**Kick-off: full-size bipedal humanoid robot**

A robotics supplier wants a walking humanoid for its two groups of customers. Laboratories write their own motion software for it, and event firms let it greet visitors. Both repair it themselves between sessions. Plan for 100 robots a year.

What it has to do:
- 31 driven axes, covering legs, waist, arms and neck.
- Carry 3 kg on each palm. Gripping isn't needed.
- Walk at 4 km/h on flat floors.
- Look adult: between 1,450 and 1,850 mm tall. Standing with its arms hanging, it must fit through a doorway 800 mm clear.
- Weigh no more than 65 kg with its battery.
- Run for two hours at a mean draw of 240 W, from a 51.8 V nominal battery that never exceeds 60 V.

What it has to fit:
- Two depth cameras, one in the head and one in the chest. Each is 90 x 25 x 25 mm, with two M3 threads 45 mm apart in its back.
- The customers' gantries, which lift it by two snap hooks of wire up to 10 mm thick.

Use and service:
- Dry halls at 10 to 35 °C, with the public within arm's reach. No cable may show at the limbs or trunk.
- Staff must be able to cut all drive power at the robot and from a distance.
- The battery is changed on the show floor without taking off any cover.
- A whole arm or leg must come off with hand tools, without cutting or re-terminating a cable.

We are a precision machining workshop with a small team of fitters. At this volume we can support one dedicated mould for the whole robot, not a set of them for its skin.

The designer's answer:

**What the legs and arms must hold**

I size everything at the limits: 65 kg of robot plus 6 kg of load, 71 kg or 697 N. Standing on one leg, the body's weight hangs beside the hip. With the hips 157 mm from the middle, that is 697 N x 0.157 m = 109 N m about the hip's roll axis. At the knee, about 67 kg is carried, so every 100 mm of lever costs 66 N m.

An arm held straight out has 659 mm from shoulder to palm. The load gives 3 x 9.81 x 0.659 = 19 N m, and about 4 kg of arm at 250 mm adds 10.

The 31 axes fall out as six per leg, three in the waist, seven per arm and two in the neck. I choose a height of 1,650 mm, in the middle of the permitted band.

**One joint module, four sizes**

Thirty-one individual joints would swamp a small team, so I draw one hollow module and scale it. A hundred robots then need 3,100 modules of one pattern, each run in on the bench and stocked complete.

The hollow shaft decides the reducer. The large module needs about 33 to 1. In a single planetary stage with its 75 mm ring, the sun would be 75 / 32 = 2.3 mm across, and no cable passes through that. Two ordinary stages would fit, but make the module longer. I take a Wolfrom train: stepped planets roll in a fixed ring and turn a second ring with a few teeth fewer. All the teeth of the large module lie within 15 mm of length. The price is efficiency, 0.93 in the large module but only 0.78 in the small one.

| Module | Number | Rated / peak, N m | Speed, °/s | Used at |
|---|---|---|---|---|
| Large | 6 | 74 / 200 | 310 | hip pitch, hip roll, knee |
| Medium | 7 | 49 / 100 | 350 | hip yaw, waist (pitch and roll held to 240 °/s), shoulder pitch |
| Light | 10 | 38 / 50 | 340 | ankles, shoulder roll and yaw, elbow |
| Small | 8 | 7.9 / 15 | 370 | wrists, neck |

Housings are turned from aluminium 6061. Motors, gears and bearings are bought. A crossed roller bearing carries each output, and a retainer ring clamps it, so the module holds together before it meets the robot. The driver board sits on the rear end shield.

The hip roll's 109 N m is above its 74 rated and well below its 200 peak. Walking puts it on each hip about half the time, which heats the drive like a steady 109 x √0.5 = 77 N m. That is just over the rating, so it can't walk all day with the full load. This stays open: before release the large motor must give at least 2.5 N m all day, not 2.4. Standing on one leg under full load is for seconds only.

**Keeping the drives off the knee and ankle axes**

A large module on the knee axis would put a 98 mm drum where I want a knee 68 mm across. Its bought parts alone weigh 1.5 kg. I place it 194 mm higher, across the thigh, and turn the shin through a crank, a link and a lever, with both arms 48 mm long. A belt on pulleys of that radius would have to pull 200 / 0.048 = 4.2 kN, which asks for a wide belt and a tensioner.

The link has its own price. Near the ends of the 5 to 140° range it stands at about 22° to the crank, and its force rises to 200 / (0.048 x 0.38) = 11 kN. It pushes as well as pulls. At its 17 x 8 mm waists I = 725 mm⁴, so in steel it buckles at π² x 210,000 x 725 / 194² = 40 kN. The same section in aluminium would buckle at 13.6 kN, which is too close. Link, crank and lever are therefore 42CrMo4. A needle bearing in a bracket beyond the link shares the load on the crank, and two tapered roller bearings carry the knee.

At the ankle, one direct pitch drive would have to be a medium module. Its 40 mm radius over 15 mm of sole and foot plate needs an axis 55 mm high, and mine is at 50. Two light modules in the calf push the foot through rods instead. Together they give a peak of 86 N m in pitch, which lets the load move 86 / 697 = 123 mm ahead of the ankle. Against each other they give a peak of 44 N m in roll, or 63 mm, more than the sole's half width of about 42.

The waist works the same way above its yaw module: two medium modules, two rods and a cross. They give 150 N m in pitch and 74 rated. About 30 kg at shoulder height, bowed by 30°, needs 30 x 9.81 x 0.282 x 0.5 = 41 N m. Both loads held at full reach, 0.8 m ahead of the waist, add 47 and the outstretched arms about 20, so that bow can't be held all day.

**Arms driven directly**

The arm's loads are small enough for a module on each axis. The shoulder needs one addition. The pitch drive's 100 N m passes through the roll module's bearing, whose rollers run on a 42.5 mm circle. Alone it would see an equivalent of 2 x 100 / 0.0425 = 4.7 kN, of its 8.4 kN static load. I make the shoulder a fork, with a trunnion and bush on the far side. Across a span of 63 mm each side then takes 1.6 kN.

**Frames and skin**

The frames are milled from aluminium 7075. Pelvis and torso are flat plates, screwed together bare and then reamed as sets for their dowels, so no large block is needed. Limb frames are open beams with the modules' seats cut into them.

There are about fifty different printed pieces, mostly covers. Moulding them would take about fifty tools for 100 sets a year. I print them in PA12 and paint those that show, with walls of 2 mm on arms, hips and neck and 2.5 on most of the rest. Most limb covers are front and back halves, each on two or three screws. The one mould goes to the rubber sole, where tread, rounded edge and toe bumper come out in one piece.

**Power, cables and stopping**

Fourteen lithium-ion cells in series give 51.8 V, and 14 x 4.2 = 58.8 V when full. At 9.5 Ah they hold 492 Wh. The pack slides in from behind onto a fixed plug. Its door is bonded to it, and two screws hold both.

Supply and CAN run from driver to driver, mostly through the hollow shafts. In the hip, arm and neck yaw shafts the wires lie loose between two rubber grips and take up the joint's turn there, so plugs and crimps stay still. Each limb has a pair of plugs at its root.

A button on the back and a radio receiver each open two switches in series before the motor rail. I fit no brakes, which would add weight and length to 31 modules. After a stop the robot therefore sinks or falls, and staff need to know that. But visitors stand within arm's reach, so before release it needs short, slack lines from a gantry to its two eyes, which catch it whenever people are near; lines, back beam and screws have to be worked out for the jerk. It can then walk there only as far as the gantry goes along.

**Order of assembly**

Modules come first, then the pelvis with its hip pitch and waist yaw drives. Each leg is built downward to the foot. Its cables are then threaded through the hollow shafts, and the plug housing at the threaded end goes on afterwards. Torso, arms, neck and head follow. The axes are zeroed and the covers go on last, so most repairs start with a few cover screws.

**Check against the brief**

- 31 axes: met. Height: met, 1,650 mm.
- Doorway: met. With the arms hanging 8° out it is about 700 mm wide over the hands.
- Mass: 55 kg is the budget, but my sum of the parts comes nearer 59. Both are under 65; to be weighed.
- 3 kg per palm: met by the arms, but open for long walks until the hip motors are stronger. The shoulder roll needs 29 N m of 38. With the palm level, the load puts 3 x 9.81 x 0.115 = 3.4 N m on the wrist roll. Even with the hand turned on edge, the wrist pitch would need 3 x 9.81 x 0.215 = 6.3 N m, about 7.1 with hand and wrist, of 7.9.
- 4 km/h: to be tested. The hip's pitch axis slants by 25°, so it can swing the ankle at 5.4 rad/s x cos 25° x 0.76 m = 3.7 m/s, against 1.1 m/s of walking.
- Two hours: not shown. A new battery, fully drained, gives 492 / 240 = 2.05 h, with almost nothing spare for an aged battery. It needs a larger pack, whose capacity and room have to be worked out.
- Under 60 V: met by the battery, 58.8 V when full. How far braking motors lift the motor rail before the brake resistor holds it is to be tested.
- Cameras: met, in brow and chest, each on its two threads.
- Gantry: met. Two 15 mm eyes in the 5 mm back beam take the hooks of 10 mm wire. Even one eye alone, with 6.5 mm of rim, sees only 697 / (2 x 6.5 x 5) = 11 MPa.
- Hidden cables: missed at the hips, knees and waist. Behind each hip bracket, which has no cover, a braided cable and its plugs lie in an open groove, and the cable then crosses the top of the bracket in plain view, under the roll drive. Another braided cable passes beside each knee, where the covers are open behind. At the waist the loom runs bare for 23 mm between yoke and cross, and shows from the side under the skirt. All four places must be covered before release. Whether the covers stay clear through the whole swing and bend has to be tested, and they may cost some range.
- Battery change: met, with two screws. Without its pack the robot can't stand, so the gantry must hold it meanwhile.
- Limb removal: no cable needs cutting. A whole leg is missed: it comes off at its hip bracket, and the hip's pitch and roll drives stay on the body. Before release it must be made to come off with its hip plate and both drives; how the plate and its pressed dowels come out of the pelvis has to be worked out. The arm comes off with its shoulder yoke, where a key has only about 30 mm of room in front of the screws; to be tested.
- Cutting drive power: met at the back and by radio, with the fall as its consequence.
- Public within arm's reach: not shown. The shoulder can swing a palm at 6.1 rad/s x 0.659 m = 4.0 m/s, and joints can pinch. Limits on speed and torque, and guards at the gaps, have to be worked out before release.
- 35 °C: to be tested, with the motors under closed covers.
- One mould: met, the sole.

Some ranges depend on each other. The ankle has its full roll only from -20 to 30° of pitch. A hanging leg can roll inward only 26° before its thigh meets the pelvis. The waist bows fully only while it faces ahead and doesn't lean. The controller has to keep these limits.

The changes needed before release aren't in the model yet: it still lacks the stronger hip motors, the larger battery, the gantry lines, the limits and guards that protect the public, and the covers over the cables at hips, knees and waist, and its legs still come off at the hip bracket, without hip plate and drives.

design.py (build123d, millimetres) builds the pieces and their assembly, and ends with product, the parts list, where each made piece names the folder of its shop programs. Its other words: bodies: what moves as one, the first standing still; joins: how the copies of a body hold; joints: a tree, each at 0 in the pose drawn; loops: pins that close a linkage; couples: gears, screws, belts and cables; order: each copy with the way it comes from, and how far; show: about six seconds of the product at work; yearly: how many are made in a year; spec: the ratings, loads, sizes and flows of such a product; drives: what moves each axis; tools: tool points with their payload; balances: it walks, flies, swims or balances; harnesses: wires and cables with their ends, holds and runs, cut to length; tolerances: datums, sizes and fits that matter, by piece. Part 1 of 5:

FILE: design.py
"""Full-size humanoid robot with 31 driven axes. It faces -y; +x is its left. Limbs are drawn for the left side."""

import math
from functools import cache
from types import SimpleNamespace

from build123d import *


# ---------------------------------------------------------------- skeleton
HIP = (157, 8, 808)  # where the hip's pitch and roll axes cross
HIP_SLANT = 25  # the pitch axis falls outward
THIGH = (130, -30, 731)  # the hip yaw axis, on the face of its module
KNEE = (0, -20, -321)  # from the thigh's origin
KNEE_MOTOR = (11, -26, -127)  # face of the knee module, from the thigh's origin
SHIN = 362
ANKLE_HEIGHT = 50
WAIST_YAW = (0, HIP[1], 956)
WAIST = (0, HIP[1], 1010)  # middle of the waist cross
SHOULDER = (210, -8, 1292)  # where the shoulder's pitch and roll axes cross
ARM_YAW = (20, -6, -128)  # face of the shoulder yaw module, from the shoulder
ELBOW = 132  # below that face
WRIST_YAW = 132  # below the elbow
WRIST_PITCH = 52  # below the wrist yaw face
WRIST_ROLL = 100  # below the wrist pitch axis
CUFF = 42  # below the wrist roll axis
NECK_YAW = (0, SHOULDER[1], 1340)
NECK = 88  # from the neck yaw face to the pitch axis

# the stance
SHIN_LEAN = 6
ARM_FORWARD = 3
ARM_OUT = 8
ELBOW_BEND = 7
WRIST_BEND = 1
HAND_OUT = 3

# ---------------------------------------------------------------- skin
WALL = 2.5  # trunk and leg covers
ARM_WALL = 2
SEAM = 0.5
ARM_HOLE = 112  # in the torso's flank; the shoulder's collar turns in it
# limbs: z, x from, x to, y front, y back, fullness
THIGH_ROWS = ((-358, -47, 47, -80, 18, 4.5), (-305, -48, 48, -91, 18, 4.5), (-255, -48, 48, -95, 16, 4.5), (-200, -50, 50, -96, 22, 4.2), (-165, -58, 58, -96, 35, 3.4),
              (-127, -66, 66, -95, 44, 2.9), (-88, -63, 63, -85, 54, 2.7), (-48, -57, 57, -64, 57, 2.2), (-2.5, -56, 56, -56, 56, 2))
KNEE_BARREL, KNEE_BARREL_R, KNEE_CAP_R = 70, 62, 55
KNEE_BLEND_ROWS = ((40, -134, 40, -44, 44, 2), (46, -124, 40, -50, 50, 2), (52, -92, 40, -55, 55, 2), (58, -72, 40, -54, 54, 2), (67, -56, 40, -46, 46, 2))  # outward; the barrel runs out down the thigh's flanks
SHIN_ROWS = ((-312, -25, 25, -21, 17, 3.8), (-270, -30, 30, -36, 22, 3.9), (-225, -39, 39, -55, 32, 4), (-180, -48, 48, -73, 41, 4.2), (-135, -51, 51, -82, 41, 4.2), (-90, -52, 52, -86, 34, 4.2),
             (-40, -50, 50, -80, 17, 4.2), (18, -46, 46, -65, -2, 4.2))
KNEE_APRON, KNEE_WINDOW = 16, (31, -22, 20)  # the thigh's front edge over the knee axis; the window in the shin's top: half width, bottom, corner radius
SHIN_ARCH = -276  # the shin's cover ends so high in front, where the instep comes up to it
ROD_FLUTES = {1: ((12.5, -25), (23, -39)), -1: ((13.5, -19), (23, -23.5))}  # the push rods swing in these: x and y of each one's inside corner, at the ankle and at the top
FLUTE_SPAN, SHIN_RIDGE = (-320, -180), (19, 26)  # the half widths of the front cover between them
FLUTE_MOUTH = (-44, -210)  # from here their tops rise toward the front
# the shoe and its instep, from heel to toe: distance before the ankle, half width, height, fullness
SHOE = ((-71, 16, 37, 2.8), (-63, 29, 53, 3), (-45, 38, 60, 3.4), (0, 41, 61, 3.6), (55, 41, 56, 3.2), (100, 40, 42, 2.9), (134, 32, 29, 3), (149, 23, 20, 3.2))
INSTEP = ((53, 25, 24, 2.4), (64, 26, 29, 2.6), (82, 25, 25, 2.8), (99, 22, 18, 3), (107, 16, 11, 3))
INSTEP_SEAT = -7
SHOE_MOUTH = ((-22, -30, 30, -58, 41, 4), (0, -32, 32, -60, 42, 3.6), (26, -34, 34, -62, 48, 3))
UPPER_ARM_ROWS = ((-133, -18, 58, -44, 40, 2.9), (-100, -18, 58, -44, 40, 2.9), (-62, -19, 58, -43, 40, 3.1), (-30, -25, 58, -36, 35, 4.8), (0, -35, 56, -35, 34, 5), (22, -39, 48, -35, 34, 5.5), (35, -30, 34, -33, 33, 5.5), (41, -12, 15, -26, 26, 4.5))
SHOULDER_ROWS = ((-92, -55, 55, -55, 55, 2), (-80, -55, 55, -55, 55, 2), (-69, -55, 55, -55, 55, 2), (-60, -54, 54, -48, 48, 2.5), (-48, -53, 52, -39, 39, 3.4), (-30, -52, 52, -35, 35, 4), (0, -51, 51, -31, 31, 3.6))  # from the torso outward
SHOULDER_DOMES = ((14, -64, 55), (39, -52, 18), (39, 49, 11), (14, 58, 55))  # radius, y, blend
SHOULDER_GAP = (-38.3, 37)  # the upper arm swings between the domes
ELBOW_ROWS = ((0, -37, 28, -23, 26, 5), (32, -37, 28.5, -22, 27, 5), (60, -34, 29.3, -23, 30, 4.8), (92, -35, 33, -32, 38, 2.8), (126.5, -38, 38, -38, 45, 2.7))
FOREARM_ROWS = ((-136, -30, 35, -30, 30, 2.5), (-108, -32, 35, -30, 30, 2.6), (-78, -38, 39, -33, 33, 3), (-45, -45, 43, -38, 38, 4.2), (0, -46, 44, -41, 41, 5), (42, -46, 44, -41, 41, 5))
WRIST_FORK_ROWS = ((-30, -39, 37, -31, 31, 5), (0, -40, 38, -32, 32, 5), (24, -40, 38, -32, 32, 4.6), (47.5, -31, 36, -30, 30, 2.5))
WRIST_ROWS = ((-100, -27, 27, -33, 22, 4), (-78, -26, 27, -35, 26.5, 3.8), (-52, -28, 28.5, -30, 26.5, 3.2), (-28, -33, 28, -24, 24, 5.2), (0, -33, 27, -22, 22, 5.5))
ARM_BARREL, ELBOW_END, SMALL_END = 39.5, -40.5, -35.5  # the radius of the covers over shoulder and elbow; where the barrels of the elbow, and of wrist and neck, end over their drivers
PALM_ROWS = ((-146, -11, 13, -41, 41, 3.5), (-125, -15, 17, -43, 42, 3), (-95, -21, 21, -42, 39, 2.6), (-68, -24, 24, -33, 33, 2.3), (-54, -28, 28, -33, 33, 2.1), (-CUFF, -33, 33, -36, 36, 2))
# trunk: z, x from, x to, y front, y back, half width of the flat front, depth of its bevels, rear bevel, blend
TORSO_ROWS = ((966, -84, 84, -87, 66, 36, 34, 30, 22), (1000, -99, 99, -99, 72, 42, 44, 32, 26), (1043, -117, 117, -112, 78, 50, 50, 32, 28), (1085, -134, 134, -117, 82, 56, 52, 34, 26),
              (1140, -141, 141, -120, 84, 62, 54, 36, 22), (1220, -143, 143, -123, 84, 66, 56, 36, 20), (1280, -143, 143, -117, 82, 66, 54, 34, 20), (1322, -141, 141, -104, 74, 64, 46, 30, 20),
              (1346, -131, 131, -76, 60, 56, 32, 25, 18), (1359, -90, 90, -56, 48, 40, 24, 21, 15), (1367, -48, 48, -42, 32, 22, 18, 16, 10))
PELVIS_ROWS = ((772, -46, 46, -60, 56, 32, 12, 10, 6), (788, -64, 64, -74, 70, 48, 16, 8, 7), (840, -73, 73, -78, 73, 54, 20, 8, 8), (900, -74, 74, -77, 73, 54, 20, 8, 8),
               (930, -72, 72, -73, 72, 52, 20, 14, 8), (943, -62, 62, -62, 71, 42, 18, 20, 8), (956, -48, 48, -54, 70, 28, 20, 18, 7))
HEAD_ROWS = ((1416, -31, 31, -95, -40, 20, 9, 9, 6), (1440, -45, 45, -103, -8, 30, 12, 14, 8), (1480, -57, 57, -113, 12, 42, 13, 22, 9), (1530, -69, 69, -123, 32, 54, 14, 30, 9), (1585, -73, 73, -126, 38, 57, 15, 34, 9),
             (1618, -68, 68, -114, 32, 49, 17, 32, 11), (1640, -54, 54, -92, 14, 36, 16, 24, 11), (1650, -28, 28, -64, -12, 16, 10, 12, 7))
HIP_POD_ROWS = ((-74, -79, 24, -22, 47, 3.9), (-54, -79, 24, -32, 47, 3.5), (-32, -76, 24, -41, 47, 3.4), (0, -73, 24, -45, 46, 3.2), (22, -70, 18, -43, 44, 3.1), (38, -65, 4, -34, 36, 3),
                (47, -59, -12, -23, 26, 2.8), (50, -52, -24, -13, 16, 2.6))  # outward along the pitch axis
NECK_ROWS = ((-39, -27, 27, -27, 26, 2.6), (-33, -34, 34, -32, 31, 3.6), (-18, -36.5, 36.5, -35, 33, 5), (8, -36.5, 36.5, -34, 33, 5), (22, -36.5, 36.5, -27, 27, 5), (31, -35, 35, -14, 14, 5))
NECK_D = 45
AT_WINDOW, WINDOW_T = Pos(0, -9, -43) * Rot(62, 0, 0), 1.5  # the dark panel in the forearm's window lies as the folded upper arm does
FINGERS = ((-30, 88), (-10, 95), (10, 89), (30, 72))  # place across the palm, length
FINGER_D, THUMB_D, THUMB = 19, 25, 92

# ---------------------------------------------------------------- screws (ISO 4762, ISO 273)
PITCH = {1.6: 0.35, 2: 0.4, 2.5: 0.45, 3: 0.5, 4: 0.7, 5: 0.8, 6: 1, 8: 1.25, 10: 1.5}
CLEAR = {1.6: 1.8, 2: 2.4, 2.5: 2.9, 3: 3.4, 4: 4.5, 5: 5.5, 6: 6.6}
HEAD = {1.6: 3, 2: 3.8, 2.5: 4.5, 3: 5.5, 4: 7, 5: 8.5, 6: 10}
SINK = {2: 4.4, 2.5: 5, 3: 6, 4: 7.6, 5: 9.5, 6: 11}
KEY = {1.6: 1.5, 2: 1.5, 2.5: 2, 3: 2.5, 4: 3, 5: 4, 6: 5}

# ---------------------------------------------------------------- joint modules
# A module's axis is z. Its mounting face, on the bearing's retainer, is z = 0, and the output lies toward +z.
PILOT = 1.5  # depth of the recess that centres a bracket on an output flange
RUN_GAP = 1  # between the plate that holds a module and the bracket that it turns
PRESS = 0.04
TIGHT = 0.02  # a pin's hole is reamed so much under its size
BOND = 0.05
LEAD_IN = 0.8
CLAMP = 0.05  # the output bearing stands so far out of its seat, and the retainer presses its split ring shut
HAUNCH, GEAR_CHAMFER = 2.5, 2.2  # a cone in the housing backs the output bearing's shoulder; the output ring gear is chamfered to clear it
RETAINER, RETAINER_LIP = 3, 1  # the ring that keeps the output bearing in: its thickness, and what of it lies over the bearing
RETAINER_SCREW, COUNTERSINK, FLANGE_SCREW = (2, 8), 4.5, (2, 10)  # these screws hold a module's output together on its own
FLANGE_SEAT, SPIGOT = 3.5, 1.8  # where the flange's screws bear; how far it enters the bearing
GRIP, BUNDLES = 2.2, {18: 4.2, 22: 3}  # rubber bushes hold the wires at both ends of a hollow shaft: their length, and their bore by the wires' gauge
GAP_PAD = 3  # the bridge's transistors, 1 high, squeeze it to 2.5
FLOAT = 0.2  # room behind the rear rotor bearing, which is bonded under a preload weight
DOG = (3, 3)  # width and depth of the slot by which the rotor shaft drives the sun gear
VOLTS = 51.8
SUN_MESH, RING_MESH = 0.99, 0.995  # efficiency of one mesh of ground teeth
BOARD_T = 1.2
BOARD_SCREWS = (38, 142, 270)
PHASE_PINS, THERMISTOR_PINS, THERMISTOR_PIN = (78, 90, 102), (312, 320), 0.6
KEYWAYS, KEYWAY_D, KEYWAY_DEPTH = (60, 210, 300), 10, 2  # round grooves in the housing; they are uneven, so that ring gear and stator go in one way only
SHIELD_SCREWS = (0, 120, 240)
BOARD_POST, MAGNET_GAP = 3.5, 1.4  # from the driver's face to the end shield, and to the encoder rings
# drivers: the inner socket faces the cable bore, the outer one the rim; x of their mouths, and their height; the bridge's half width and span in y
# rings: the output encoder's magnet, then the inside and outside of the rotor's; sensors: the radii at which they are read. The sockets are surface-mounted, on the side away from the rings
BIG_DRIVER = SimpleNamespace(name="Large driver", d=76, bore=14, guide=10.5, screw_r=34, screw=2.5, pin_r=33, pin=1.5, rings=(22, 30, 36), sensors=(9.75, 17.7), poles=28, inner=-23, outer=23, socket=4.4, bridge=(13, 19, 30))
SMALL_DRIVER = SimpleNamespace(name="Small driver", d=47, bore=8, guide=5, screw_r=20, screw=2, pin_r=18.5, pin=1, rings=(15.5, 20, 24), sensors=(6.75, 11.7), poles=20, inner=-13, outer=15.5, socket=2, bridge=(8, 12.6, 16.6))
BRANCH_SOCKET, BRANCH_FUSE = (0, -17), 8  # the large driver's fused outlet for small drivers; it faces the cable bore


def module_size(**sizes):
    """A module's sizes, with the levels that follow from them."""
    m = SimpleNamespace(**sizes)
    sun, first, second = m.teeth
    fixed, turning = sun + 2 * first, sun + first + second
    inlet, rings = fixed / sun, fixed * second / (turning * first)
    m.ratio = round((1 + inlet) / (1 - rings), 2)
    m.efficiency = (1 + SUN_MESH * RING_MESH * inlet) / (1 - RING_MESH ** 2 * rings) / m.ratio  # with the power that circulates between the two rings
    m.sun, m.steps, m.fixed_ring, m.output_ring = sun * m.tooth, (first * m.tooth, second * m.tooth), fixed * m.tooth, turning * m.tooth  # pitch diameters
    m.rated, m.speed = m.torque * m.ratio * m.efficiency, 10 * math.floor(0.6 * m.rpm / m.ratio)
    m.out = m.plate + RUN_GAP  # where the driven bracket begins
    m.race = (m.bearing[0] + m.bearing[1]) / 2
    m.shrink = round(m.motor / 1100, 2)  # interference of the ring gear in the warmed housing
    m.front, m.shoulder = -RETAINER_LIP, -RETAINER_LIP - m.bearing[2]  # the output bearing's faces
    m.rollers, m.gear_hub = (m.front + m.shoulder) / 2, m.front - SPIGOT - 0.2
    m.gear_top = m.shoulder - 1
    m.gear_end = m.gear_top - m.gears
    m.mesh = round(m.gear_top - 2.2 - m.gears / 10 - m.face, 1)  # between the fixed ring gear and the output ring gear
    m.stack_top = m.gear_end - 8.5
    m.stack_end = m.stack_top - m.stack
    m.end = m.stack_end - 4.5  # rear face of the housing
    m.back = m.end - 3  # rear face of the end shield
    m.board = m.back - BOARD_POST
    m.magnets = m.board + MAGNET_GAP
    m.shield_spots = [polar((m.motor + m.d) / 4, a) for a in SHIELD_SCREWS]
    m.spots = [polar(m.out_circle / 2, 360 / (m.out_screws + 1) * k) for k in range(m.out_screws + 1)]  # the dowel, then the screws
    m.mounts = [polar(m.circle / 2, 360 / m.screws * (k + 0.5)) for k in range(m.screws)]
    m.retainer_spots = [polar(m.circle / 2, 720 / m.screws * k) for k in range(m.screws // 2)]
    m.flange_spots = [polar(m.out_circle / 2 + 0.5, 180 / len(m.spots) + a) for a in (0, 180)]
    return m


# torque and rpm: the motor's, all day, on the battery; it gives 2.8 times that torque for seconds. peak: what reducer and output bearing bear, and the driver allows
# The reducers are Wolfrom trains: stepped planets roll in a fixed ring gear, and turn a second one with a few teeth less. teeth: the sun's and the two steps'; tooth: their module
# face: the width of the output mesh; at the rated torque its tooth roots carry under 400 MPa in all four sizes
LARGE = module_size(name="Large", d=98, plate=7, seat=2, screw=4, screws=8, circle=89, bearing=(50, 80, 13), flange=58, out_screw=6, out_screws=5, out_circle=38, dowel=6, gears=15, face=5.8, teeth=(29, 39, 31), tooth=0.7, planets=4,
                    motor=85, stack=23, winding=5.5, rim=2.2, gap=63, rotor_bore=51, ball=(17, 26, 5), tube=(11, 12), shield_screw=(2.5, 8), driver=BIG_DRIVER, torque=2.4, rpm=1720, peak=200)
MEDIUM = module_size(name="Medium", d=80, plate=6, seat=2, screw=3, screws=8, circle=72, bearing=(40, 65, 10), flange=46, out_screw=5, out_screws=5, out_circle=30, dowel=5, gears=13, face=4.5, teeth=(37, 33, 29), tooth=0.6, planets=5,
                     motor=70, stack=18, winding=5, rim=2, gap=51, rotor_bore=40, ball=(17, 26, 5), tube=(11, 12), shield_screw=(2, 6), driver=BIG_DRIVER, torque=1.25, rpm=2590, peak=100)
LIGHT = module_size(name="Light", d=68, plate=5, seat=1.5, screw=3, screws=8, circle=61.5, bearing=(30, 55, 10), flange=36, out_screw=4, out_screws=5, out_circle=21, dowel=4, gears=11, face=3.8, teeth=(31, 29, 27), tooth=0.6, planets=5,
                    motor=62, stack=11, winding=4.5, rim=1.8, gap=45, rotor_bore=35, ball=(12, 21, 5), tube=(6, 7), shield_screw=(1.6, 6), driver=SMALL_DRIVER, torque=0.57, rpm=4650, peak=50)
SMALL = module_size(name="Small", d=48, plate=4, seat=1.5, screw=2.5, screws=4, circle=42, bearing=(20, 36, 8), flange=25, out_screw=3, out_screws=3, out_circle=14, dowel=3, gears=7, face=1.9, teeth=(45, 21, 20), tooth=0.35, planets=6,
                    motor=40, stack=10, winding=3.6, rim=1.5, gap=25.5, rotor_bore=17, ball=(10, 19, 5), tube=(5, 6), shield_screw=(2, 6), driver=SMALL_DRIVER, torque=0.125, rpm=5000, peak=15)
MODULES = (LARGE, MEDIUM, LIGHT, SMALL)


# ---------------------------------------------------------------- drawing tools
CUT, KEEP = Mode.SUBTRACT, Mode.INTERSECT
X, Y, Z = Vector(1, 0, 0), Vector(0, 1, 0), Vector(0, 0, 1)
FAR = 400


def frame(origin, z, x=None):
    """A place whose z points along z and whose x along x."""
    return Location(Plane(Vector(origin), x_dir=x if x is not None else (Y if abs(Vector(z).X) > 0.99 else X - Vector(z) * Vector(z).X), z_dir=z))


def polar(radius, degrees, centre=(0, 0)):
    return centre[0] + radius * math.cos(math.radians(degrees)), centre[1] + radius * math.sin(math.radians(degrees))


def outline(*corners):
    """A polygon of corners (u, v), or (u, v, radius) where rounded."""
    runs = []
    for a, b, c in zip(corners[-1:] + corners[:-1], corners, corners[1:] + corners[:1]):
        p = Vector(b[:2])
        u, v = (Vector(a[:2]) - p).normalized(), (Vector(c[:2]) - p).normalized()
        r, half = b[2] if len(b) > 2 else 0, math.radians(u.get_angle(v)) / 2
        runs.append([p + u * (r / math.tan(half)), p + (u + v).normalized() * (r / math.sin(half) - r), p + v * (r / math.tan(half))] if r else [p])
    edges = []
    for run, after in zip(runs, runs[1:] + runs[:1]):
        edges += [Edge.make_three_point_arc(*run)] if len(run) > 1 else []
        edges += [Edge.make_line(run[-1], after[0])] if (run[-1] - after[0]).length > 1e-6 else []
    return Face(Wire(edges))


def belt(*wheels):
    """The outline that a belt takes round circles (u, v, radius), listed anticlockwise."""
    spans = []
    for a, b in zip(wheels, wheels[1:] + wheels[:1]):
        spans.append(math.degrees(math.atan2(b[1] - a[1], b[0] - a[0]) - math.acos((a[2] - b[2]) / math.dist(a[:2], b[:2]))))
    edges = []
    for a, b, on, off in zip(wheels, wheels[1:] + wheels[:1], spans[-1:] + spans[:-1], spans):
        if a[2]:
            edges.append(Edge.make_three_point_arc(*(polar(a[2], on + (off - on) % 360 * f, a) for f in (0, 0.5, 1))))
        edges.append(Edge.make_line(polar(a[2], off, a), polar(b[2], off, b)))
    return Face(Wire(edges))


def oblong(u0, u1, v0, v1, r=0):
    return outline((u0, v0, r), (u1, v0, r), (u1, v1, r), (u0, v1, r))


def both_sides(*corners):
    """An outline that is symmetric about u = 0, from its right half."""
    return outline(*corners, *((-c[0], *c[1:]) for c in reversed(corners)))


def disc(d, u=0, v=0):
    return Face(Wire.make_circle(d / 2, Plane((u, v, 0))))


def blended(radius, *sketches):
    """Sketches joined into one, with its inside corners rounded for the cutter."""
    face = (sketches[0] + sketches[1:]).face()
    inside = lambda v: sum(face.is_inside(polar(0.2, a + 1, (v.X, v.Y))) for a in range(0, 360, 5)) > 37
    return face.fillet_2d(radius, [v for v in face.vertices() if inside(v)])


def prism(axis, sketch, a, b):
    """A sketch drawn out from a to b along "x" (sketch in y, z), "y" (x, z), "z" (x, y) or the z of a place."""
    if not isinstance(axis, str):
        return axis * prism("z", sketch, a, b)
    plane, way = {"x": (Plane.YZ, X), "y": (Plane.XZ, Y), "z": (Plane.XY, Z)}[axis]
    return Solid.extrude(Pos(way * a) * Location(plane) * sketch, way * (b - a))


def pad(axis, sketch, a, b, mode=Mode.ADD):
    add(prism(axis, sketch, a, b), mode=mode)


def pocket(axis, sketch, a, b):
    pad(axis, sketch, a, b, CUT)


def holes(places, d, a, b):
    """Round holes from a to b along the z of each place."""
    add([prism(place, disc(d), a, b) for place in places], mode=CUT)


def turned(*corners):
    """A body of revolution about z, from corners (diameter, z), or (diameter, z, chamfer)."""
    points = []
    for a, b, c in zip(corners[-1:] + corners[:-1], corners, corners[1:] + corners[:1]):
        p = Vector(b[0] / 2, 0, b[1])
        points += [p + (Vector(n[0] / 2, 0, n[1]) - p).normalized() * b[2] for n in (a, c)] if len(b) > 2 else [p]
    return Solid.revolve(Face(Wire.make_polygon(points)), 360, Axis.Z)


def ring(bore, d, a, b):
    return turned((bore, a), (d, a), (d, b), (bore, b))


def barrel(place, *corners):
    """A rounded body of revolution about the z of a place, from corners (radius, z, fillet) between its two ends."""
    return place * Solid.revolve(Location(Plane.XZ) * outline((0, corners[0][1]), *corners, (0, corners[-1][1])), 360, Axis.Z)


def oval(z, x0, x1, y0, y1, n):
    """A limb's section at height z. n: 2 an ellipse, 3 full, 6 nearly square."""
    points = []
    for k in range(16):
        c, s = polar(1, 67.5 + k * 22.5)
        r = (abs(c) ** n + abs(s) ** n) ** (-1 / n)
        points.append(Vector((x0 + x1 + (x1 - x0) * r * c) / 2, (y0 + y1 + (y1 - y0) * r * s) / 2, z))
    return Wire([Edge.make_spline(points, periodic=True, parameters=list(range(17)))])


def faceted(z, x0, x1, y0, y1, face, cheek, back, r):
    """A trunk's section: a flat front of half width face, bevels cheek deep beside it, blended by 2 r and r, flat sides, rear corners bevelled by back and blended by 1.5 times that."""
    half = (face, y0, 2 * r), (x1, y0 + cheek, r), (x1, y1 - back, 1.5 * back), (x1 - back, y1, 1.5 * back)
    return Pos(0, 0, z) * both_sides(*half).outer_wire()


def even(rows, count):
    """Rows at even steps, on curves that pass through the given ones and never overshoot them."""
    steps = [math.hypot(b[0] - a[0], max(abs(v - u) for u, v in zip(a[1:5], b[1:5]))) for a, b in zip(rows, rows[1:])]
    rates = [[(v - u) / h for u, v in zip(a, b)] for a, b, h in zip(rows, rows[1:], steps)]
    slopes = [rates[0], *([2 * p * q / (p + q) if p * q > 0 else 0 for p, q in zip(a, b)] for a, b in zip(rates, rates[1:])), rates[-1]]
    out = []
    for i in range(count):
        s, k = i * sum(steps) / (count - 1), 0
        while k < len(steps) - 1 and s > steps[k]:
            s, k = s - steps[k], k + 1
        t, h = s / steps[k], steps[k]
        out.append([(1 + 2 * t) * (1 - t) ** 2 * a + t * (1 - t) ** 2 * h * p + t * t * (3 - 2 * t) * b + t * t * (t - 1) * h * q for a, b, p, q in zip(rows[k], rows[k + 1], slopes[k], slopes[k + 1])])
    return out


@cache
def body(rows, wall=0, shut=(False, False)):
    """A smooth solid through rising rows (z, x0, x1, y0, y1, ...). With wall: the room inside it, which runs past each end that isn't shut."""
    rows = even(rows, 2 * len(rows) + 2)
    if wall:
        inner = []
        for k, r in enumerate(rows):
            a, b = rows[max(k - 1, 0)], rows[min(k + 1, len(rows) - 1)]
            inset = [wall * min(math.hypot(1, (b[i] - a[i]) / (b[0] - a[0])), 3) * (1 if i % 2 else -1) for i in range(1, 5)]
            shrink = 1 + inset[1] / r[2] if len(r) > 6 else 1
            inner.append([r[0], *(v + d for v, d in zip(r[1:5], inset)), *(v * shrink for v in r[5:])])
        low, high = rows[0][0] + (wall if shut[0] else -0.3), rows[-1][0] - (wall if shut[1] else -0.3)
        rows = [[low + (r[0] - rows[0][0]) * (high - low) / (rows[-1][0] - rows[0][0]), *r[1:]] for r in inner]
    return Solid.make_loft([(faceted if len(r) > 6 else oval)(*r) for r in rows])


def mirrored(piece):
    with BuildPart() as other:
        add(piece)
        mirror(about=Plane.YZ, mode=Mode.REPLACE)
    return other.part


# ---------------------------------------------------------------- where each link stands
AT_HIP = Pos(HIP) * Rot(0, HIP_SLANT, 0)
AT_HIP_BRACKET = Pos(HIP)
AT_THIGH = Pos(THIGH)
AT_SHIN = AT_THIGH * Pos(KNEE) * Rot(SHIN_LEAN, 0, 0)
AT_FOOT = AT_SHIN * Pos(0, 0, -SHIN) * Rot(-SHIN_LEAN, 0, 0)
AT_SHOULDER = Pos(SHOULDER) * Rot(-ARM_FORWARD, 0, 0)
AT_UPPER_ARM = AT_SHOULDER * Rot(0, -ARM_OUT, 0)
AT_ELBOW = AT_UPPER_ARM * Pos(ARM_YAW) * Pos(0, 0, -ELBOW)
AT_FOREARM = AT_ELBOW * Rot(-ELBOW_BEND, 0, 0)
AT_WRIST_FORK = AT_FOREARM * Pos(0, 0, -WRIST_YAW - WRIST_PITCH)
AT_WRIST = AT_WRIST_FORK * Rot(-WRIST_BEND, 0, 0)
AT_HAND = AT_WRIST * Pos(0, 0, -WRIST_ROLL) * Rot(0, -HAND_OUT, 0)
AT_WAIST = Pos(WAIST)
AT_NECK = Pos(NECK_YAW) * Pos(0, 0, NECK)
AT_TRUNK = Location()

# ---------------------------------------------------------------- the drives' places, each in the frame of its link
HIP_PITCH_DRIVE = frame((-68, 0, 0), X, -Y)
HIP_PITCH_HUB = HIP_PITCH_DRIVE * Rot(0, 0, -90)
HIP_ROLL_DRIVE = frame((0, 24, 0), Y, (-1, 0, 0.45))
HIP_ROLL_HUB = frame(HIP_ROLL_DRIVE.position, Y, (-0.2, 0, -1))
HIP_BRACKET_TOP = LARGE.out + 15  # outer face of the bracket on that hub
HIP_YAW_HUB = frame(Vector(THIGH) - Vector(HIP), Z, (0.2, 1, 0))
HIP_YAW_DRIVE = frame((0, 0, 0), Z, -X)
KNEE_DRIVE = frame(KNEE_MOTOR, X, Z)
ANKLE_DRIVES = frame((14, -26, -86), X, Z), frame((-14, -2, -160), -X, Z)
WAIST_YAW_DRIVE = frame(Vector(WAIST_YAW) - Vector(WAIST), Z, -Y)
WAIST_DRIVE = frame((52, 0, 90), -X, -Y)
SHOULDER_PITCH_HUB = frame((-84, 0, 0), X, Y)
SHOULDER_PITCH_DRIVE = frame(Vector(SHOULDER) + SHOULDER_PITCH_HUB.position, X, -Y)
SHOULDER_ROLL_DRIVE = frame((0, 26, 0), Y, (-0.4, 0, -1))
SHOULDER_ROLL_HUB = frame(SHOULDER_ROLL_DRIVE.position, Y, -X)
ARM_YAW_DRIVE = frame(ARM_YAW, -Z, -X)
ARM_YAW_HUB = frame((0, 0, ELBOW), -Z, X)
ELBOW_DRIVE = frame((24, 0, 0), X, Z)
ELBOW_HUB = frame(ELBOW_DRIVE.position, X, -Z)
WRIST_YAW_DRIVE = frame((0, 0, -WRIST_YAW), -Z, -X)
WRIST_YAW_HUB = frame((0, 0, WRIST_PITCH), -Z, X)
WRIST_PITCH_DRIVE = frame((20, 0, 0), X, -Z)
WRIST_PITCH_HUB = frame(WRIST_PITCH_DRIVE.position, X, Z)
WRIST_ROLL_HUB = frame((0, 19, 0), Y, -Z)
WRIST_ROLL_DRIVE = frame(WRIST_ROLL_HUB.position - Z * WRIST_ROLL, Y, Z)
NECK_YAW_DRIVE = frame(NECK_YAW, Z, -Y)
NECK_YAW_HUB = frame((0, 0, -NECK), Z, X)
NECK_PITCH_DRIVE = frame((20, 0, 0), X, -Z)

# ---------------------------------------------------------------- linkages
KNEE_LEVER, KNEE_LEVER_UP = 48, 60  # crank and lever are equal; in the stance both point forward and up
KNEE_LINK = math.dist(KNEE[1:], KNEE_MOTOR[1:])
# The link pulls or pushes with 11 kN at the knee's peak torque near the ends of its range, and the nearer knee bearing then carries 20 kN
KNEE_BEARING, KNEE_CUP = (20, 42, 15.4), 12  # tapered roller bearings 32004, back to back: 15 +0.2/0 wide, with a sealing ring of 0.3
KNEE_SHIM = (28, 1)  # DIN 988, picked from 0.7 to 1.3: the outer one brings the lever into the crank's plane, the inner one then fills the fork
# A needle bearing NA4903 in a bracket beyond the link shares the link's pull with the module's bearing
CRANK_BEARING, CRANK_POST, CRANK_FLAT = (17, 30, 14), 28.5, (9, 68)  # the top of the post under it; the distance and direction of the post's flats, which the link passes
CRANK_JOURNAL = CRANK_BEARING[0] + 0.01  # ground to m5
CRANK_SEAT = CRANK_BEARING[1] - 0.02  # bored to the middle of N7
AT_CRANK_BRACKET, BRACKET_WALL, BRACKET_SCREW = frame(KNEE_MOTOR, X, Y), (77, 101, 75), (21, 30)  # the wall's bore, diameter and half angle; the screws' seat and length
BRACKET_DOWELS = [frame((*polar(LARGE.circle / 2, a), LARGE.plate), -Z) for a in (-45, 45)]
F7 = {8: 7.98, 12: 11.975}  # journals in wrapped bushes are hardened, and ground to the middle of f7, Ra 0.4
ANKLE_PIN_SEAT = 7.94  # reamed 5/16 inch
LINK_PIN, LINK_PIN_ROOT, LINK_T = 12, 1, 8  # the link's pin on the lever is one with it
CRANK_PIN, CRANK_PIN_HEAD = 16, (18, 1)  # that on the crank is ground on its own, and pressed in from behind
THIGH_HALF, SHIN_HALF, CHEEK = 18, 19, 10  # half thicknesses of the frames, and the thickness of the shin's cheeks
CHEEK_SCREWS = ((-46, -32), (-34, -22), (-10, -39), (1, -50))  # round the top of the upper ankle module
HIP_TIE, THIGH_TIE = (-20, 27), (-28, -240)
PRONG_SCREWS = [(x, y) for x in (-8, 8) for y in (-45.5, 45.5)]
PRONG_DOWELS = [Pos(0, y, -MEDIUM.seat) for _, y in PRONG_SCREWS[:2]]
ANKLE_CRANK, ANKLE_CRANK_DOWN, ANKLE_BALL = 40, 14, (21, -38, -14)  # the cranks swing as far up as down
WAIST_CRANK, WAIST_CRANK_DOWN, WAIST_BALL = 48, 14, (28.5, -44, -16)
BALL_D, BALL_STAND, BALL_LINK, STUD = 14, 8, 26, (8, 7)  # ball links: the ball, its height over the seat, the shank, the stud's thread and its length
ROD_D, ROD_THREAD, ROD_END = 8, 9, 16  # push rods: diameter, thread inside each ball link, length of the M6 ends
CROSS_HALF, CROSS_SIDE, LUG = 20, 18, 8  # crosses: half the length along the roll axis, thickness; their lugs
ANKLE_CROSS_HALF, WAIST_CROSS_HALF = 11, 45
WAIST_YOKE_T, WAIST_YOKE_HALF, WAIST_YOKE_BOSS = 15, 28, 54  # the yoke's thickness, its half width at the lugs, and the boss on which it stands clear of the pelvis plate
WAIST_LUG_ROOT, WAIST_LUG_BLEND = 3, 7.5  # radii at the foot of a lug's faces and of its flanks
PIVOT_D, PIVOT_THREAD = 8, 11  # shoulder screws, ISO 7379
BUSH_D, LINK_BUSH_D, BUSH_FLANGE = 10, 14, 1
END_PLAY = 0.1  # at each end of a cross or a bush
LINK_PLAY = 0.25  # at each side of the knee link
LINK_PIN_LENGTH, LINK_WASHER = LINK_T + BUSH_FLANGE + 2 * LINK_PLAY, (5.3, 15, 1.2)  # ISO 7093
LINK_THREAD = (5, 8 - LINK_WASHER[2])
SOLE, FOOT_PLATE, TREAD = 8, 7, (-98, -84, -70, -56, -42, -28, 28, 42)
FOOT_SCREWS = [(x, y) for x in (-5.5, 5.5) for y in (-13, 13)]
FOOT_DOWELS = [frame((0, y, SOLE + FOOT_PLATE - ANKLE_HEIGHT), -Z) for y in (-35, 22)]
FRAME_DOWEL = (4, 12, 5)  # diameter, length, and how far it stands out
# The shoulder is a fork: a trunnion reaches over the roll module's driver into a cheek on the yoke, and takes the pitch torque off the module's bearing
TRUNNION_SEAT, TRUNNION_TOP, TRUNNION_DOWEL = (20, -29, -47), 10.5, (5, 12, 4.5)
TRUNNION_REACH = math.hypot(*TRUNNION_SEAT[::2])
AT_TRUNNION = frame(Y * TRUNNION_SEAT[1], -Y, (TRUNNION_SEAT[0], 0, TRUNNION_SEAT[2]))
TRUNNION_DOWELS = [Pos(TRUNNION_REACH, y) for y in (-9, 9)]
YOKE_FRONT = TRUNNION_SEAT[1] - TRUNNION_TOP - BUSH_FLANGE - END_PLAY
YOKE_DOWELS, YOKE_SCREWS = ([frame((x, YOKE_FRONT, side * z), -Y) for side in (1, -1)] for x, z in ((-71, 21), (-72.75, 10)))

# ---------------------------------------------------------------- trunk frames
PLATE = 5
PELVIS_HALF = 50  # to the inner faces of its two plates
HIP_PLATE_SCREWS = (-9, 0, 9)
WAIST_PLATE_SCREWS = (-14, 0, 14)
HIP_PLATE_DOWELS, WAIST_PLATE_DOWELS, PLATE_DOWEL = (-28, 28), (-26, 26), (5, 12, PLATE)  # they take the roll moments of hips and waist
DECK_Z, DECK, DECK_FLOOR = 1146, 6, 1.6
CHEST_HALF = 44  # from the shoulder axis to the chest plate and the back beam
CHEST_Y = SHOULDER[1] - CHEST_HALF - PLATE
BACK_Y = SHOULDER[1] + CHEST_HALF + PLATE
SIDE_X = SHOULDER_PITCH_DRIVE.position.X + 2  # middle of the shoulder plates
CHEST_EDGE = SIDE_X + 4.2  # chest plate and back beam end here, clear of the shoulder yokes that swing past them
SPINE_X = WAIST_DRIVE.position.X - 2
DECK_SCREWS, DECK_DOWELS = (-28, 0, 28), (-17, 17)
SPINE_HALF, BRACE_SCREWS = 44, (1094, 1106, 1136)
CHEST_SCREWS = (1175, 1255, 1292)
NECK_PLATE_SCREWS = (-16, 16)
# the battery slides in from behind: two pins centre it in the chest plate 11 before home, its socket meets a fixed plug 8 before home, and two screws hold its ears to the deck
BATTERY, DECK_BACK = (190, 122, 88), 68
BATTERY_AT = Pos(0, -42, DECK_Z + DECK)  # the middle of its lower front edge
BATTERY_PINS = [frame((x, CHEST_Y, 1164), Y) for x in (-88, 88)]
BATTERY_BUTTON, CHARGE_SOCKET = (BATTERY_AT * frame((x, BATTERY[1], 22), Y) for x in (-28, 28))
BATTERY_SCREWS = [frame((x, DECK_BACK, DECK_Z + DECK / 2), Y) for x in (-80, 80)]
BATTERY_PLUG, PLUG_SCREWS = frame((-58, CHEST_Y + PLATE, 1172), Y), (-12.5, 12.5)  # XT60E-M: two M2.5 screws, 25 apart
COMPUTER = (60, 104, 34)
COMPUTERS = [frame((x, CHEST_Y, 1250), -Y) for x in (-32, 32)]
COMPUTER_SCREWS = [(x, y) for x in (-24, 24) for y in (-47, 47)]
CAMERA, CAMERA_SCREWS = (90, 25, 25), (-22.5, 22.5)  # RealSense D435: two M3 holes, 45 apart
CAMERA_SOCKET = (CAMERA[0] / 2, 0, 10)  # USB-C, in its end face
CHEST_CAMERA = frame((0, CHEST_Y - 32, 1152), -Y)
HEAD_CAMERA = frame((0, -99, 1580), -Y)
POWER_BOARD, POWER_STANDOFF = (164, 66), 6
POWER_AT = frame((0, CHEST_Y - POWER_STANDOFF, 1073), -Y)
POWER_SCREWS = [(side * x, y) for side in (-1, 1) for x, y in ((52, -28), (78, 18))]
# the mouth of each limb's socket on the power board, and the way it faces
LIMB_SOCKETS = {"left leg": ((21, 33), 90), "right leg": ((-21, 33), 90), "waist yaw": ((0, 32), 90), "waist cranks": ((82, -21), 0), "left arm": ((82, 2), 0), "right arm": ((-82, 2), 180), "neck": ((42, 32), 90)}
FUSES = {"left leg": 15, "right leg": 15, "waist yaw": 8, "waist cranks": 15, "left arm": 15, "right arm": 15, "neck": 4}
IMU_AT = frame((0, HIP[1] - PELVIS_HALF - PLATE, 850), -Y)
SPEAKER_AT = frame((-95, CHEST_Y, 1215), -Y, Z)
RESISTOR_AT, RESISTOR_SCREWS = frame((96, CHEST_Y, 1210), -Y, Z), ((-19.85, -10.7), (19.85, 10.7))  # the usual holes of a 50 W aluminium-clad resistor
RECEIVER_AT, RECEIVER = frame((-104, CHEST_Y, 1157), -Y, Z), (28, 22, 15)  # the remote stop's receiver
RECEIVER_SCREWS = [Pos(side * (RECEIVER[0] / 2 + 4), 0) for side in (1, -1)]
LIFTING_EYE = (92, 1329)  # two eyes in the back beam take a gantry's snap hooks
STOP_AT = frame((0, 74, 1290), Y)
GILL = (116, 1192, 106)  # the upright vents beside the breast: x, z, height
LIGHT_Z, LIGHT_BAR = 1172, (88, 12)
LIGHT_AT = frame((0, -117, LIGHT_Z), -Y)
ARM_TIE, DECK_TIE, NECK_TIE = (72, CHEST_Y, 1240), (0, -36, DECK_Z), Pos(37, -6, SMALL.plate)  # where cables are tied
PELVIS_TIE, LOOM_TIE = Vector(0, HIP[1] - PELVIS_HALF, 866), 11  # the waist's loom is tied there and under the deck, through holes so far apart
HIP_PLUGS, HIP_PLUG_TIE = 21, 37  # along the cable's groove in the hip bracket: the pair of plugs at which the leg comes off, and its tie
CHEST_TIES = [(x, CHEST_Y + PLATE, 1182) for x in (30, 48)]

# ---------------------------------------------------------------- where the covers are screwed to the frames
POSTS = {
    "hip": [frame((-54.5, -33, 4), -Y), *(frame((-54.5, y, 33), Z) for y in (-12, 6))],
    "thigh front": [frame((13, -45.5, -45), X), frame((-THIGH_HALF, -58, -200), -X), frame((-THIGH_HALF, -48, -270), -X)],
    "thigh back": [frame((13, 45.5, -45), X), frame((-THIGH_HALF, 0, -200), -X), frame((THIGH_HALF, -5, -235), X)],
    "shin front": [frame((-SHIN_HALF, -54, -120), -X), frame((0, -20, -211), -Y)],
    "shin back": [frame((-SHIN_HALF, 6, -202), -X), frame((SHIN_HALF, 3, -275), X)],
    "toe": [frame((x * 33, -85, -ANKLE_HEIGHT + SOLE + 4), X * x) for x in (1, -1)],
    "heel": [frame((x * 30, 32, -ANKLE_HEIGHT + SOLE + 4), X * x) for x in (1, -1)],
    "shoulder back": [frame((-32, 44, z), Y) for z in (-13, 13)],
    "shoulder front": [frame((-58, -14, z * 27), Z * z) for z in (1, -1)],
    "upper arm front": [frame((36, -10, -44), X), frame((4, -10, -52), -X)],
    "upper arm back": [frame((48, 24, -50), X), frame((-8, 24, -50), -X)],
    "elbow front": [frame((25, -7, z), X) for z in (92, 110)],
    "elbow back": [frame((25, 7, z), X) for z in (92, 110)],
    "forearm front": [frame((31, -6.5, z), X) for z in (-86, -116)],
    "forearm back": [frame((31, 6.5, z), X) for z in (-86, -116)],
    "wrist fork front": [frame((31, -8, z), X) for z in (23, 36)],
    "wrist fork back": [frame((31, 8, z), X) for z in (23, 36)],
    "wrist front": [frame((-10, -6, -50), -X), frame((24, -5, -50), X)],
    "wrist back": [frame((-10, 8, -50), -X), frame((24, 6.5, -50), X)],
    "neck front": [frame((17, -5, z), X) for z in (-45, -56)],
    "neck back": [frame((17, 5, z), X) for z in (-45, -56)],
    "pelvis front": [frame((x, HIP[1] - PELVIS_HALF - PLATE / 2, 796), -Z) for x in (-36, 36)],
    "pelvis back": [frame((x, HIP[1] + PELVIS_HALF + PLATE, z), Y) for x, z in ((-40, 830), (40, 830), (0, 925))],
    "breast": [frame((x * GILL[0], CHEST_Y, GILL[1] + z * (GILL[2] / 2 + 9)), -Y) for x in (1, -1) for z in (1, -1)],
    "loin": [frame((x * (SIDE_X + 4), 20, 1190), X * x) for x in (1, -1)],
    "back": [frame((x * (SIDE_X + 4), 20, 1238), X * x) for x in (1, -1)],
    "belly": [frame((x * 92, CHEST_Y + PLATE / 2, z), X * x) for x in (1, -1) for z in (1048,)],
    "skirt": [frame((x * SPINE_X, WAIST[1] + SPINE_HALF, 1075), Y) for x in (1, -1)],
}
SMALL_POSTS = ("hip", "shoulder", "upper", "elbow", "forearm", "wrist", "neck", "belly", "pelvis")


# ---------------------------------------------------------------- joint modules
def at_spots(spots):
    return [Pos(*spot) for spot in spots]


def board_spots(driver):
    return [polar(driver.screw_r, a) for a in BOARD_SCREWS]


def pin_spots(driver):
    return [polar(driver.pin_r, a) for a in PHASE_PINS]


def thermistor_spots(driver):
    return [polar(driver.pin_r, a) for a in THERMISTOR_PINS]


def tap_depths(d, length):
    """How deep a blind hole is tapped and drilled for a screw that enters by length."""
    return length + 1.5 * PITCH[d], length + 3.5 * PITCH[d]


def tapped(places, d, length):
    """Blind threads that go down from each place."""
    thread, drilled = tap_depths(d, length)
    core = d - PITCH[d]
    add([place * turned((0, 0), (d, 0), (d, -thread), (core, -thread), (core, -drilled), (0, -drilled - 0.3 * core)) for place in places], mode=CUT)


def gear_d(m):
    return m.motor - 2


def keyway_spots(m):
    return [polar((gear_d(m) - KEYWAY_D) / 2 + KEYWAY_DEPTH, a) for a in KEYWAYS]


def key_ribs(m, on, play, a, b):
    """Ribs on a round piece of diameter on, for the housing's keyways."""
    add([prism(place, disc(KEYWAY_D - play), a, b) - prism("z", disc(on - 1), a, b) for place in at_spots(keyway_spots(m))])


def housing(m):
    seat, bore, gear, room = m.bearing[1], m.motor + BOND, gear_d(m) - m.shrink, gear_d(m) - 1.5
    with BuildPart() as part:
        add(turned((seat, -RETAINER, 0.4), (m.d - BOND, -RETAINER, 0.3), (m.d - BOND, m.end, 0.3), (bore, m.end, 0.4), (bore, m.stack_top), (gear, m.stack_top, 0.3), (gear, m.mesh), (room, m.mesh), (room, m.gear_top, HAUNCH),
                   (m.race + 3, m.gear_top), (m.race + 3, m.shoulder + CLAMP), (seat, m.shoulder + CLAMP)))
        holes(at_spots(keyway_spots(m)), KEYWAY_D, m.end, m.mesh)
        tapped([Pos(*spot, -RETAINER) for spot in m.mounts], m.screw, 2 * m.screw + 1)
        tapped([Pos(*spot, -RETAINER) for spot in m.retainer_spots], RETAINER_SCREW[0], RETAINER_SCREW[1] - RETAINER)
        tapped([frame((*spot, m.end), -Z) for spot in m.shield_spots], m.shield_screw[0], m.shield_screw[1] + m.back - m.end)
    return part.part


def bearing_retainer(m):
    """Clamps the output bearing's outer ring in the housing. It is centred on that ring, and centres the module in its plate."""
    bore, seat, hole = m.race + 3, m.bearing[1] + BOND, CLEAR[RETAINER_SCREW[0]]
    with BuildPart() as part:
        add(turned((bore, 0), (m.d - BOND, 0, 0.3), (m.d - BOND, -RETAINER), (seat, -RETAINER, 0.3), (seat, m.front), (bore, m.front)))
        holes(at_spots(m.mounts), CLEAR[m.screw], -RETAINER, 0)
        add([place * turned((0, 0), (COUNTERSINK, 0), (hole, (hole - COUNTERSINK) / 2), (hole, -RETAINER), (0, -RETAINER)) for place in at_spots(m.retainer_spots)], mode=CUT)
    return part.part


def output_flange(m):
    """Clamps the output bearing's inner ring against the output ring gear, centres the driven bracket, and covers the end of the cable tube."""
    top, foot, mouth = m.out + PILOT, m.front - SPIGOT, m.driver.guide
    with BuildPart() as part:
        add(turned((m.tube[1] + BOND, foot, 0.3), (m.bearing[0], foot, 0.3), (m.bearing[0], m.front), (m.flange - BOND, m.front), (m.flange - BOND, top, 0.5), (mouth, top, 0.4), (mouth, m.out - 1), (m.tube[1] + BOND, m.out - 1)))
        holes(at_spots(m.spots[1:]), CLEAR[m.out_screw], foot, top)
        holes(at_spots(m.spots[:1]), m.dowel, foot, top)
        holes(at_spots(m.flange_spots), CLEAR[FLANGE_SCREW[0]], foot, top)
        holes(at_spots(m.flange_spots), SINK[FLANGE_SCREW[0]], FLANGE_SEAT, top)
    return part.part

def rotor_shaft(m):
    journal, drum, bore = m.ball[0], m.rotor_bore - BOND, m.tube[1] + 1
    front, rear = m.gear_end - 1 - m.ball[2], m.back + 1 + m.ball[2]
    with BuildPart() as part:
        add(turned((bore, m.gear_end + 4), (journal - 1 + PRESS, m.gear_end + 4, 0.3), (journal - 1 + PRESS, m.gear_end), (journal, m.gear_end), (journal, front), (journal + 2.5, front), (journal + 2.5, m.stack_top + 2),
                   (drum + 2, m.stack_top + 2), (drum + 2, m.stack_top + 1), (drum, m.stack_top + 1), (drum, m.stack_end - 1, 0.5), (journal + 2.5, m.stack_end - 1), (journal + 2.5, rear), (journal, rear),
                   (journal, m.back - 0.3, 0.3), (bore, m.back - 0.3)))
        pocket("z", oblong(-journal, journal, -DOG[0] / 2, DOG[0] / 2), m.gear_end + 4 - DOG[1], m.gear_end + 4)
        if drum - journal > 20:  # lightening holes
            holes(at_spots([polar((drum + journal + 2) / 4, 60 * k) for k in range(6)]), round((drum - journal) / 2 - 5.4) - 0.5, m.stack_end - 1, m.stack_top + 2)
    return part.part


def end_shield(m, posts=True):
    """Carries the rear rotor bearing and, on three posts, the driver. Without posts it is the turned blank."""
    seat, spigot, face = m.ball[1], m.motor + TIGHT, m.back if posts else m.board
    hub, rim = m.back + 1 + m.ball[2], m.d - (1 if m.driver is BIG_DRIVER else 0.1)
    with BuildPart() as part:
        add(turned((seat - 2.5, face), (rim, face), (rim, m.end), (spigot, m.end), (spigot, hub, 0.3), (m.motor - 2, hub), (m.motor - 2, m.back + 1.5), (seat + 4, m.back + 1.5),
                   (seat + 4, hub), (seat + 0.03, hub, 0.3), (seat + 0.03, m.back + 1 - FLOAT), (seat - 2.5, m.back + 1 - FLOAT)))
        if posts:
            add([prism(place, disc(2.5 * m.driver.screw), m.board, m.back) for place in at_spots(board_spots(m.driver))])
            holes(at_spots(board_spots(m.driver)), m.driver.screw, m.board, hub)
            holes(at_spots(pin_spots(m.driver)), m.driver.pin + 1.6, m.back, hub)
            if m is SMALL:  # the spigot is open behind the phase pins
                pocket("z", oblong(-6, 6, m.driver.pin_r - 3, m.d / 2), m.end, hub)
            holes(at_spots(thermistor_spots(m.driver)), THERMISTOR_PIN + 1.2, m.back, hub)
            holes(at_spots(board_spots(m.driver)), m.driver.screw + 0.6, m.back + 1.5, hub)
            holes(at_spots(m.shield_spots), CLEAR[m.shield_screw[0]], m.back, m.end)
    return part.part


def cable_tube(m):
    """Turns with the output: it keeps the cable off the rotor, and carries the output encoder's ring flush with its end. It is faced to length, and ground outside."""
    with BuildPart() as part:
        add(ring(*m.tube, m.magnets, m.out - 1))
    return part.part


def tube_bush(m):
    """A thin-walled polymer bush in the rotor shaft, which centres the free end of the cable tube."""
    d, end = m.tube[1], -0.3
    with BuildPart() as part:
        add(turned((d + 0.06, end - 0.5), (d + 5, end - 0.5), (d + 5, end), (d + 1, end), (d + 1, end + 2.5, 0.2), (d + 0.06, end + 2.5)))
    return part.part


def cable_guide(driver):
    """Lines the driver's bore, and holds the cable off the turning tube's edge."""
    with BuildPart() as part:
        add(turned((driver.guide, 1, 0.3), (driver.bore + 1.2, 1), (driver.bore + 1.2, 0), (driver.bore + 2 * PRESS, 0), (driver.bore + 2 * PRESS, -BOARD_T, 0.2), (driver.guide + 2.2, -BOARD_T), (driver.guide + 0.7, -0.6), (driver.guide, 0.3)))
    return part.part


@cache
def cable_grip(d, bore):
    """A slit rubber bush, drawn as squeezed between the wires and their bore."""
    with BuildPart() as part:
        add(turned((bore, 0, 0.3), (d, 0, 0.2), (d, GRIP, 0.2), (bore, GRIP, 0.3)))
    return part.part


def make_large_driver_cable_guide():
    return cable_guide(BIG_DRIVER)


def make_small_driver_cable_guide():
    return cable_guide(SMALL_DRIVER)


def has_terminal_ring(m):
    """It brings the leads inward, under the rotor, where the motor is wider than its driver."""
    return 2 * m.driver.pin_r < m.gap


def stator(m):
    outer, inner = m.motor - 2 * m.rim, m.gap + 2.2
    with BuildPart() as part:
        add(turned((m.gap, m.stack_top), (inner, m.stack_top), (inner, m.stack_top + m.winding, 1), (outer, m.stack_top + m.winding, 1), (outer, m.stack_top), (m.motor, m.stack_top),
                   (m.motor, m.stack_end), (outer, m.stack_end), (outer, m.stack_end - m.winding, 1), (inner, m.stack_end - m.winding, 1), (inner, m.stack_end), (m.gap, m.stack_end)))
        heads = m.stack_end - m.winding
        if has_terminal_ring(m):
            add(ring(2 * m.driver.pin_r - 3, inner + 4, heads, heads + 1.5))
        add([prism(place, disc(m.driver.pin), m.board - BOARD_T - 1, heads + 1) for place in at_spots(pin_spots(m.driver))])  # phase leads, soldered into the driver
        add([prism(place, disc(THERMISTOR_PIN), m.board - BOARD_T - 1, heads + 1) for place in at_spots(thermistor_spots(m.driver))])
        key_ribs(m, m.motor, BOND, m.stack_end, m.stack_top)
    return part.part


def rotor(m):
    with BuildPart() as part:
        add(ring(m.rotor_bore, m.gap - 1, m.stack_end - 1, m.stack_top + 1))
    return part.part


def ring_gear(m):
    seat, hub = m.ball[1], m.gear_end - 1 - m.ball[2]
    with BuildPart() as part:
        add(turned((m.fixed_ring, m.mesh), (gear_d(m), m.mesh, 0.3), (gear_d(m), m.gear_end - 2), (seat + 4, m.gear_end - 2), (seat + 4, hub), (seat, hub), (seat, m.gear_end - 1),
                   (seat - 2, m.gear_end - 1), (seat - 2, m.gear_end), (m.fixed_ring, m.gear_end)))
        key_ribs(m, gear_d(m), TIGHT, m.gear_end - 2, m.mesh - 0.3)
    return part.part


def sun_gear(m):
    top = m.gear_end + 4
    with BuildPart() as part:
        add(ring(m.ball[0] - 1, m.sun, m.gear_end, m.mesh))
        add(ring(m.ball[0] - 1, m.sun - 2.5 * m.tooth, m.gear_end, top))
        add(ring(m.tube[1] + 1, m.ball[0], top - DOG[1] + 0.2, top) & prism("z", oblong(-20, 20, BOND - DOG[0] / 2, DOG[0] / 2 - BOND), m.gear_end, top))
    return part.part


def output_ring_gear(m):
    rim, web = gear_d(m) - 2.5, m.gear_top - 2
    with BuildPart() as part:
        add(turned((m.tube[1] + 1, m.gear_hub), (m.bearing[0], m.gear_hub, 0.4), (m.bearing[0], m.shoulder), (m.race - 3, m.shoulder), (m.race - 3, m.gear_top - 0.5), (rim, m.gear_top - 0.5, GEAR_CHAMFER), (rim, m.mesh + 0.2),
                   (m.output_ring, m.mesh + 0.2), (m.output_ring, web), (m.tube[1] + 1, web)))
        holes(at_spots(m.spots[1:]), m.out_screw, web + 0.5, m.gear_hub)
        holes(at_spots(m.spots[:1]), m.dowel, dowel_foot(m), m.gear_hub)
        holes(at_spots(m.flange_spots), FLANGE_SCREW[0], FLANGE_SEAT - FLANGE_SCREW[1] - 1.5, m.gear_hub)
    return part.part


def planet_carrier(m):
    top, centre = m.gear_top - 2, (m.sun + m.steps[0]) / 2
    planets = at_spots([polar(centre, 360 / m.planets * k) for k in range(m.planets)])
    with BuildPart() as part:
        add(ring(2 * centre - m.steps[1] / 2, 2 * centre + m.steps[1] / 2, top - m.gears / 10, top))
        add([place * turned((0, m.gear_end + 0.2), (m.steps[0] - 0.2, m.gear_end + 0.2), (m.steps[0] - 0.2, m.mesh), (m.steps[1] - 0.2, m.mesh), (m.steps[1] - 0.2, top - m.gears / 10), (0, top - m.gears / 10)) for place in planets])
    return part.part


def dowel_length(m):
    return 2 * m.plate + 8


def dowel_foot(m):
    return m.out + PILOT + 2.5 - dowel_length(m)


def roller_ring(m, outer):
    # one ring of the sealed crossed roller bearing; the rollers are a ridge on the inner one
    bore, d, _ = m.bearing
    roller, mid = (d - bore) / 10, m.rollers
    edge, rim = (m.race + 0.2, d) if outer else (m.race - 0.2, bore)
    with BuildPart() as part:
        add(turned((rim, m.front, 0.3), (edge, m.front), (edge, mid + roller), (edge + 2 * roller, mid), (edge, mid - roller), (edge, m.shoulder), (rim, m.shoulder, 0.5)))
    return part.part


def ball_ring(size, outer):
    bore, d, width = size
    part_line = bore + 0.32 * (d - bore)
    with BuildPart() as part:
        add(turned((part_line + 0.1, 0), (d, 0, 0.3), (d, width, 0.3), (part_line + 0.1, width)) if outer else turned((bore, 0, 0.3), (part_line, 0), (part_line, width), (bore, width, 0.3)))
    return part.part


def rotor_encoder(m):
    """A non-magnetic hub and web that reach over the output encoder's ring, and a narrow magnet track at their rim. It slips onto the shaft and is bonded, so that no force goes through the rotor's bearings.
    The track has as many poles as the motor, so its field has died away to 2 mT where the output's ring gives 30 to 100."""
    journal, top, (_, inside, outside) = m.ball[0], m.back - 0.3, m.driver.rings
    with BuildPart() as part:
        add(turned((journal + BOND, m.back + 1), (journal + 2.6, m.back + 1), (journal + 2.6, m.back + 0.6), (journal + 5, m.back + 0.6), (journal + 5, top), (outside, top), (outside, top - 0.5), (journal + 2, top - 0.5), (journal + 2, top), (journal + BOND, top)))
        add(ring(inside, outside, m.magnets, top - 0.5))
    return part.part


def output_encoder(m):
    with BuildPart() as part:
        add(ring(m.tube[1] + BOND, m.driver.rings[0], m.magnets, m.magnets + 1))
    return part.part


def driver_board(driver):
    with BuildPart() as part:
        add(ring(driver.bore, driver.d, 0, BOARD_T))
        holes(at_spots(board_spots(driver)), driver.screw + 0.2, 0, BOARD_T)
        holes(at_spots(pin_spots(driver)), driver.pin + 0.3, 0, BOARD_T)
        holes(at_spots(thermistor_spots(driver)), THERMISTOR_PIN + 0.3, 0, BOARD_T)
    return part.part


def thermal_pad(driver):
    """Leads the heat of the bridge into the end shield."""
    half, *span = driver.bridge
    with BuildPart() as part:
        pad("z", oblong(-half, half, *span, 1), -GAP_PAD, 0)
    return part.part


def make_large_driver_thermal_pad():
    return thermal_pad(BIG_DRIVER)


def make_small_driver_thermal_pad():
    return thermal_pad(SMALL_DRIVER)


@cache
def cap_screw(d, length):
    with BuildPart() as part:
        add(turned((0, d), (HEAD[d], d, d / 10), (HEAD[d], 0), (d, 0), (d, -length, d / 8), (0, -length)))
        pocket("z", hexagon(KEY[d]), d / 2, d)
    return part.part


def make_retainer_screw():
    d, length = RETAINER_SCREW
    with BuildPart() as part:
        add(turned((0, 0), (2.24 * d, 0), (d, -0.62 * d), (d, -length, 0.2), (0, -length)))
        pocket("z", hexagon(1.3), -0.8, 0)
    return part.part


def hexagon(across):
    return outline(*(polar(across / math.sqrt(3), 60 * k) for k in range(6)))


@cache
def dowel_pin(d, length):
    with BuildPart() as part:
        add(turned((0, 0), (d, 0, 0.3), (d, length, 0.3), (0, length)))
    return part.part


# ---------------------------------------------------------------- the two faces by which a link meets a module
def seat(m, place, reach=0):
    """Cuts the seat for a module's housing: a pilot, room for the housing as far as reach, the hole for the flange, and sunk screw holes."""
    holes([place], m.d, -m.seat, 0)
    if reach:
        holes([place], m.d + 1, -reach, -m.seat)
    holes([place], math.ceil(m.race + 1), 0, m.plate)
    holes([place * spot for spot in at_spots(m.mounts)], CLEAR[m.screw], 0, m.plate)
    holes([place * spot for spot in at_spots(m.mounts)], SINK[m.screw], m.plate - m.screw, m.plate)


def out_seat(m):
    """Where the heads of the output screws bear."""
    return m.out + PILOT + m.out_screw / 2 - 0.5 * (m is not SMALL)


def hub_top(m):
    """The outer face of a bracket on a module's output."""
    return out_seat(m) + m.out_screw
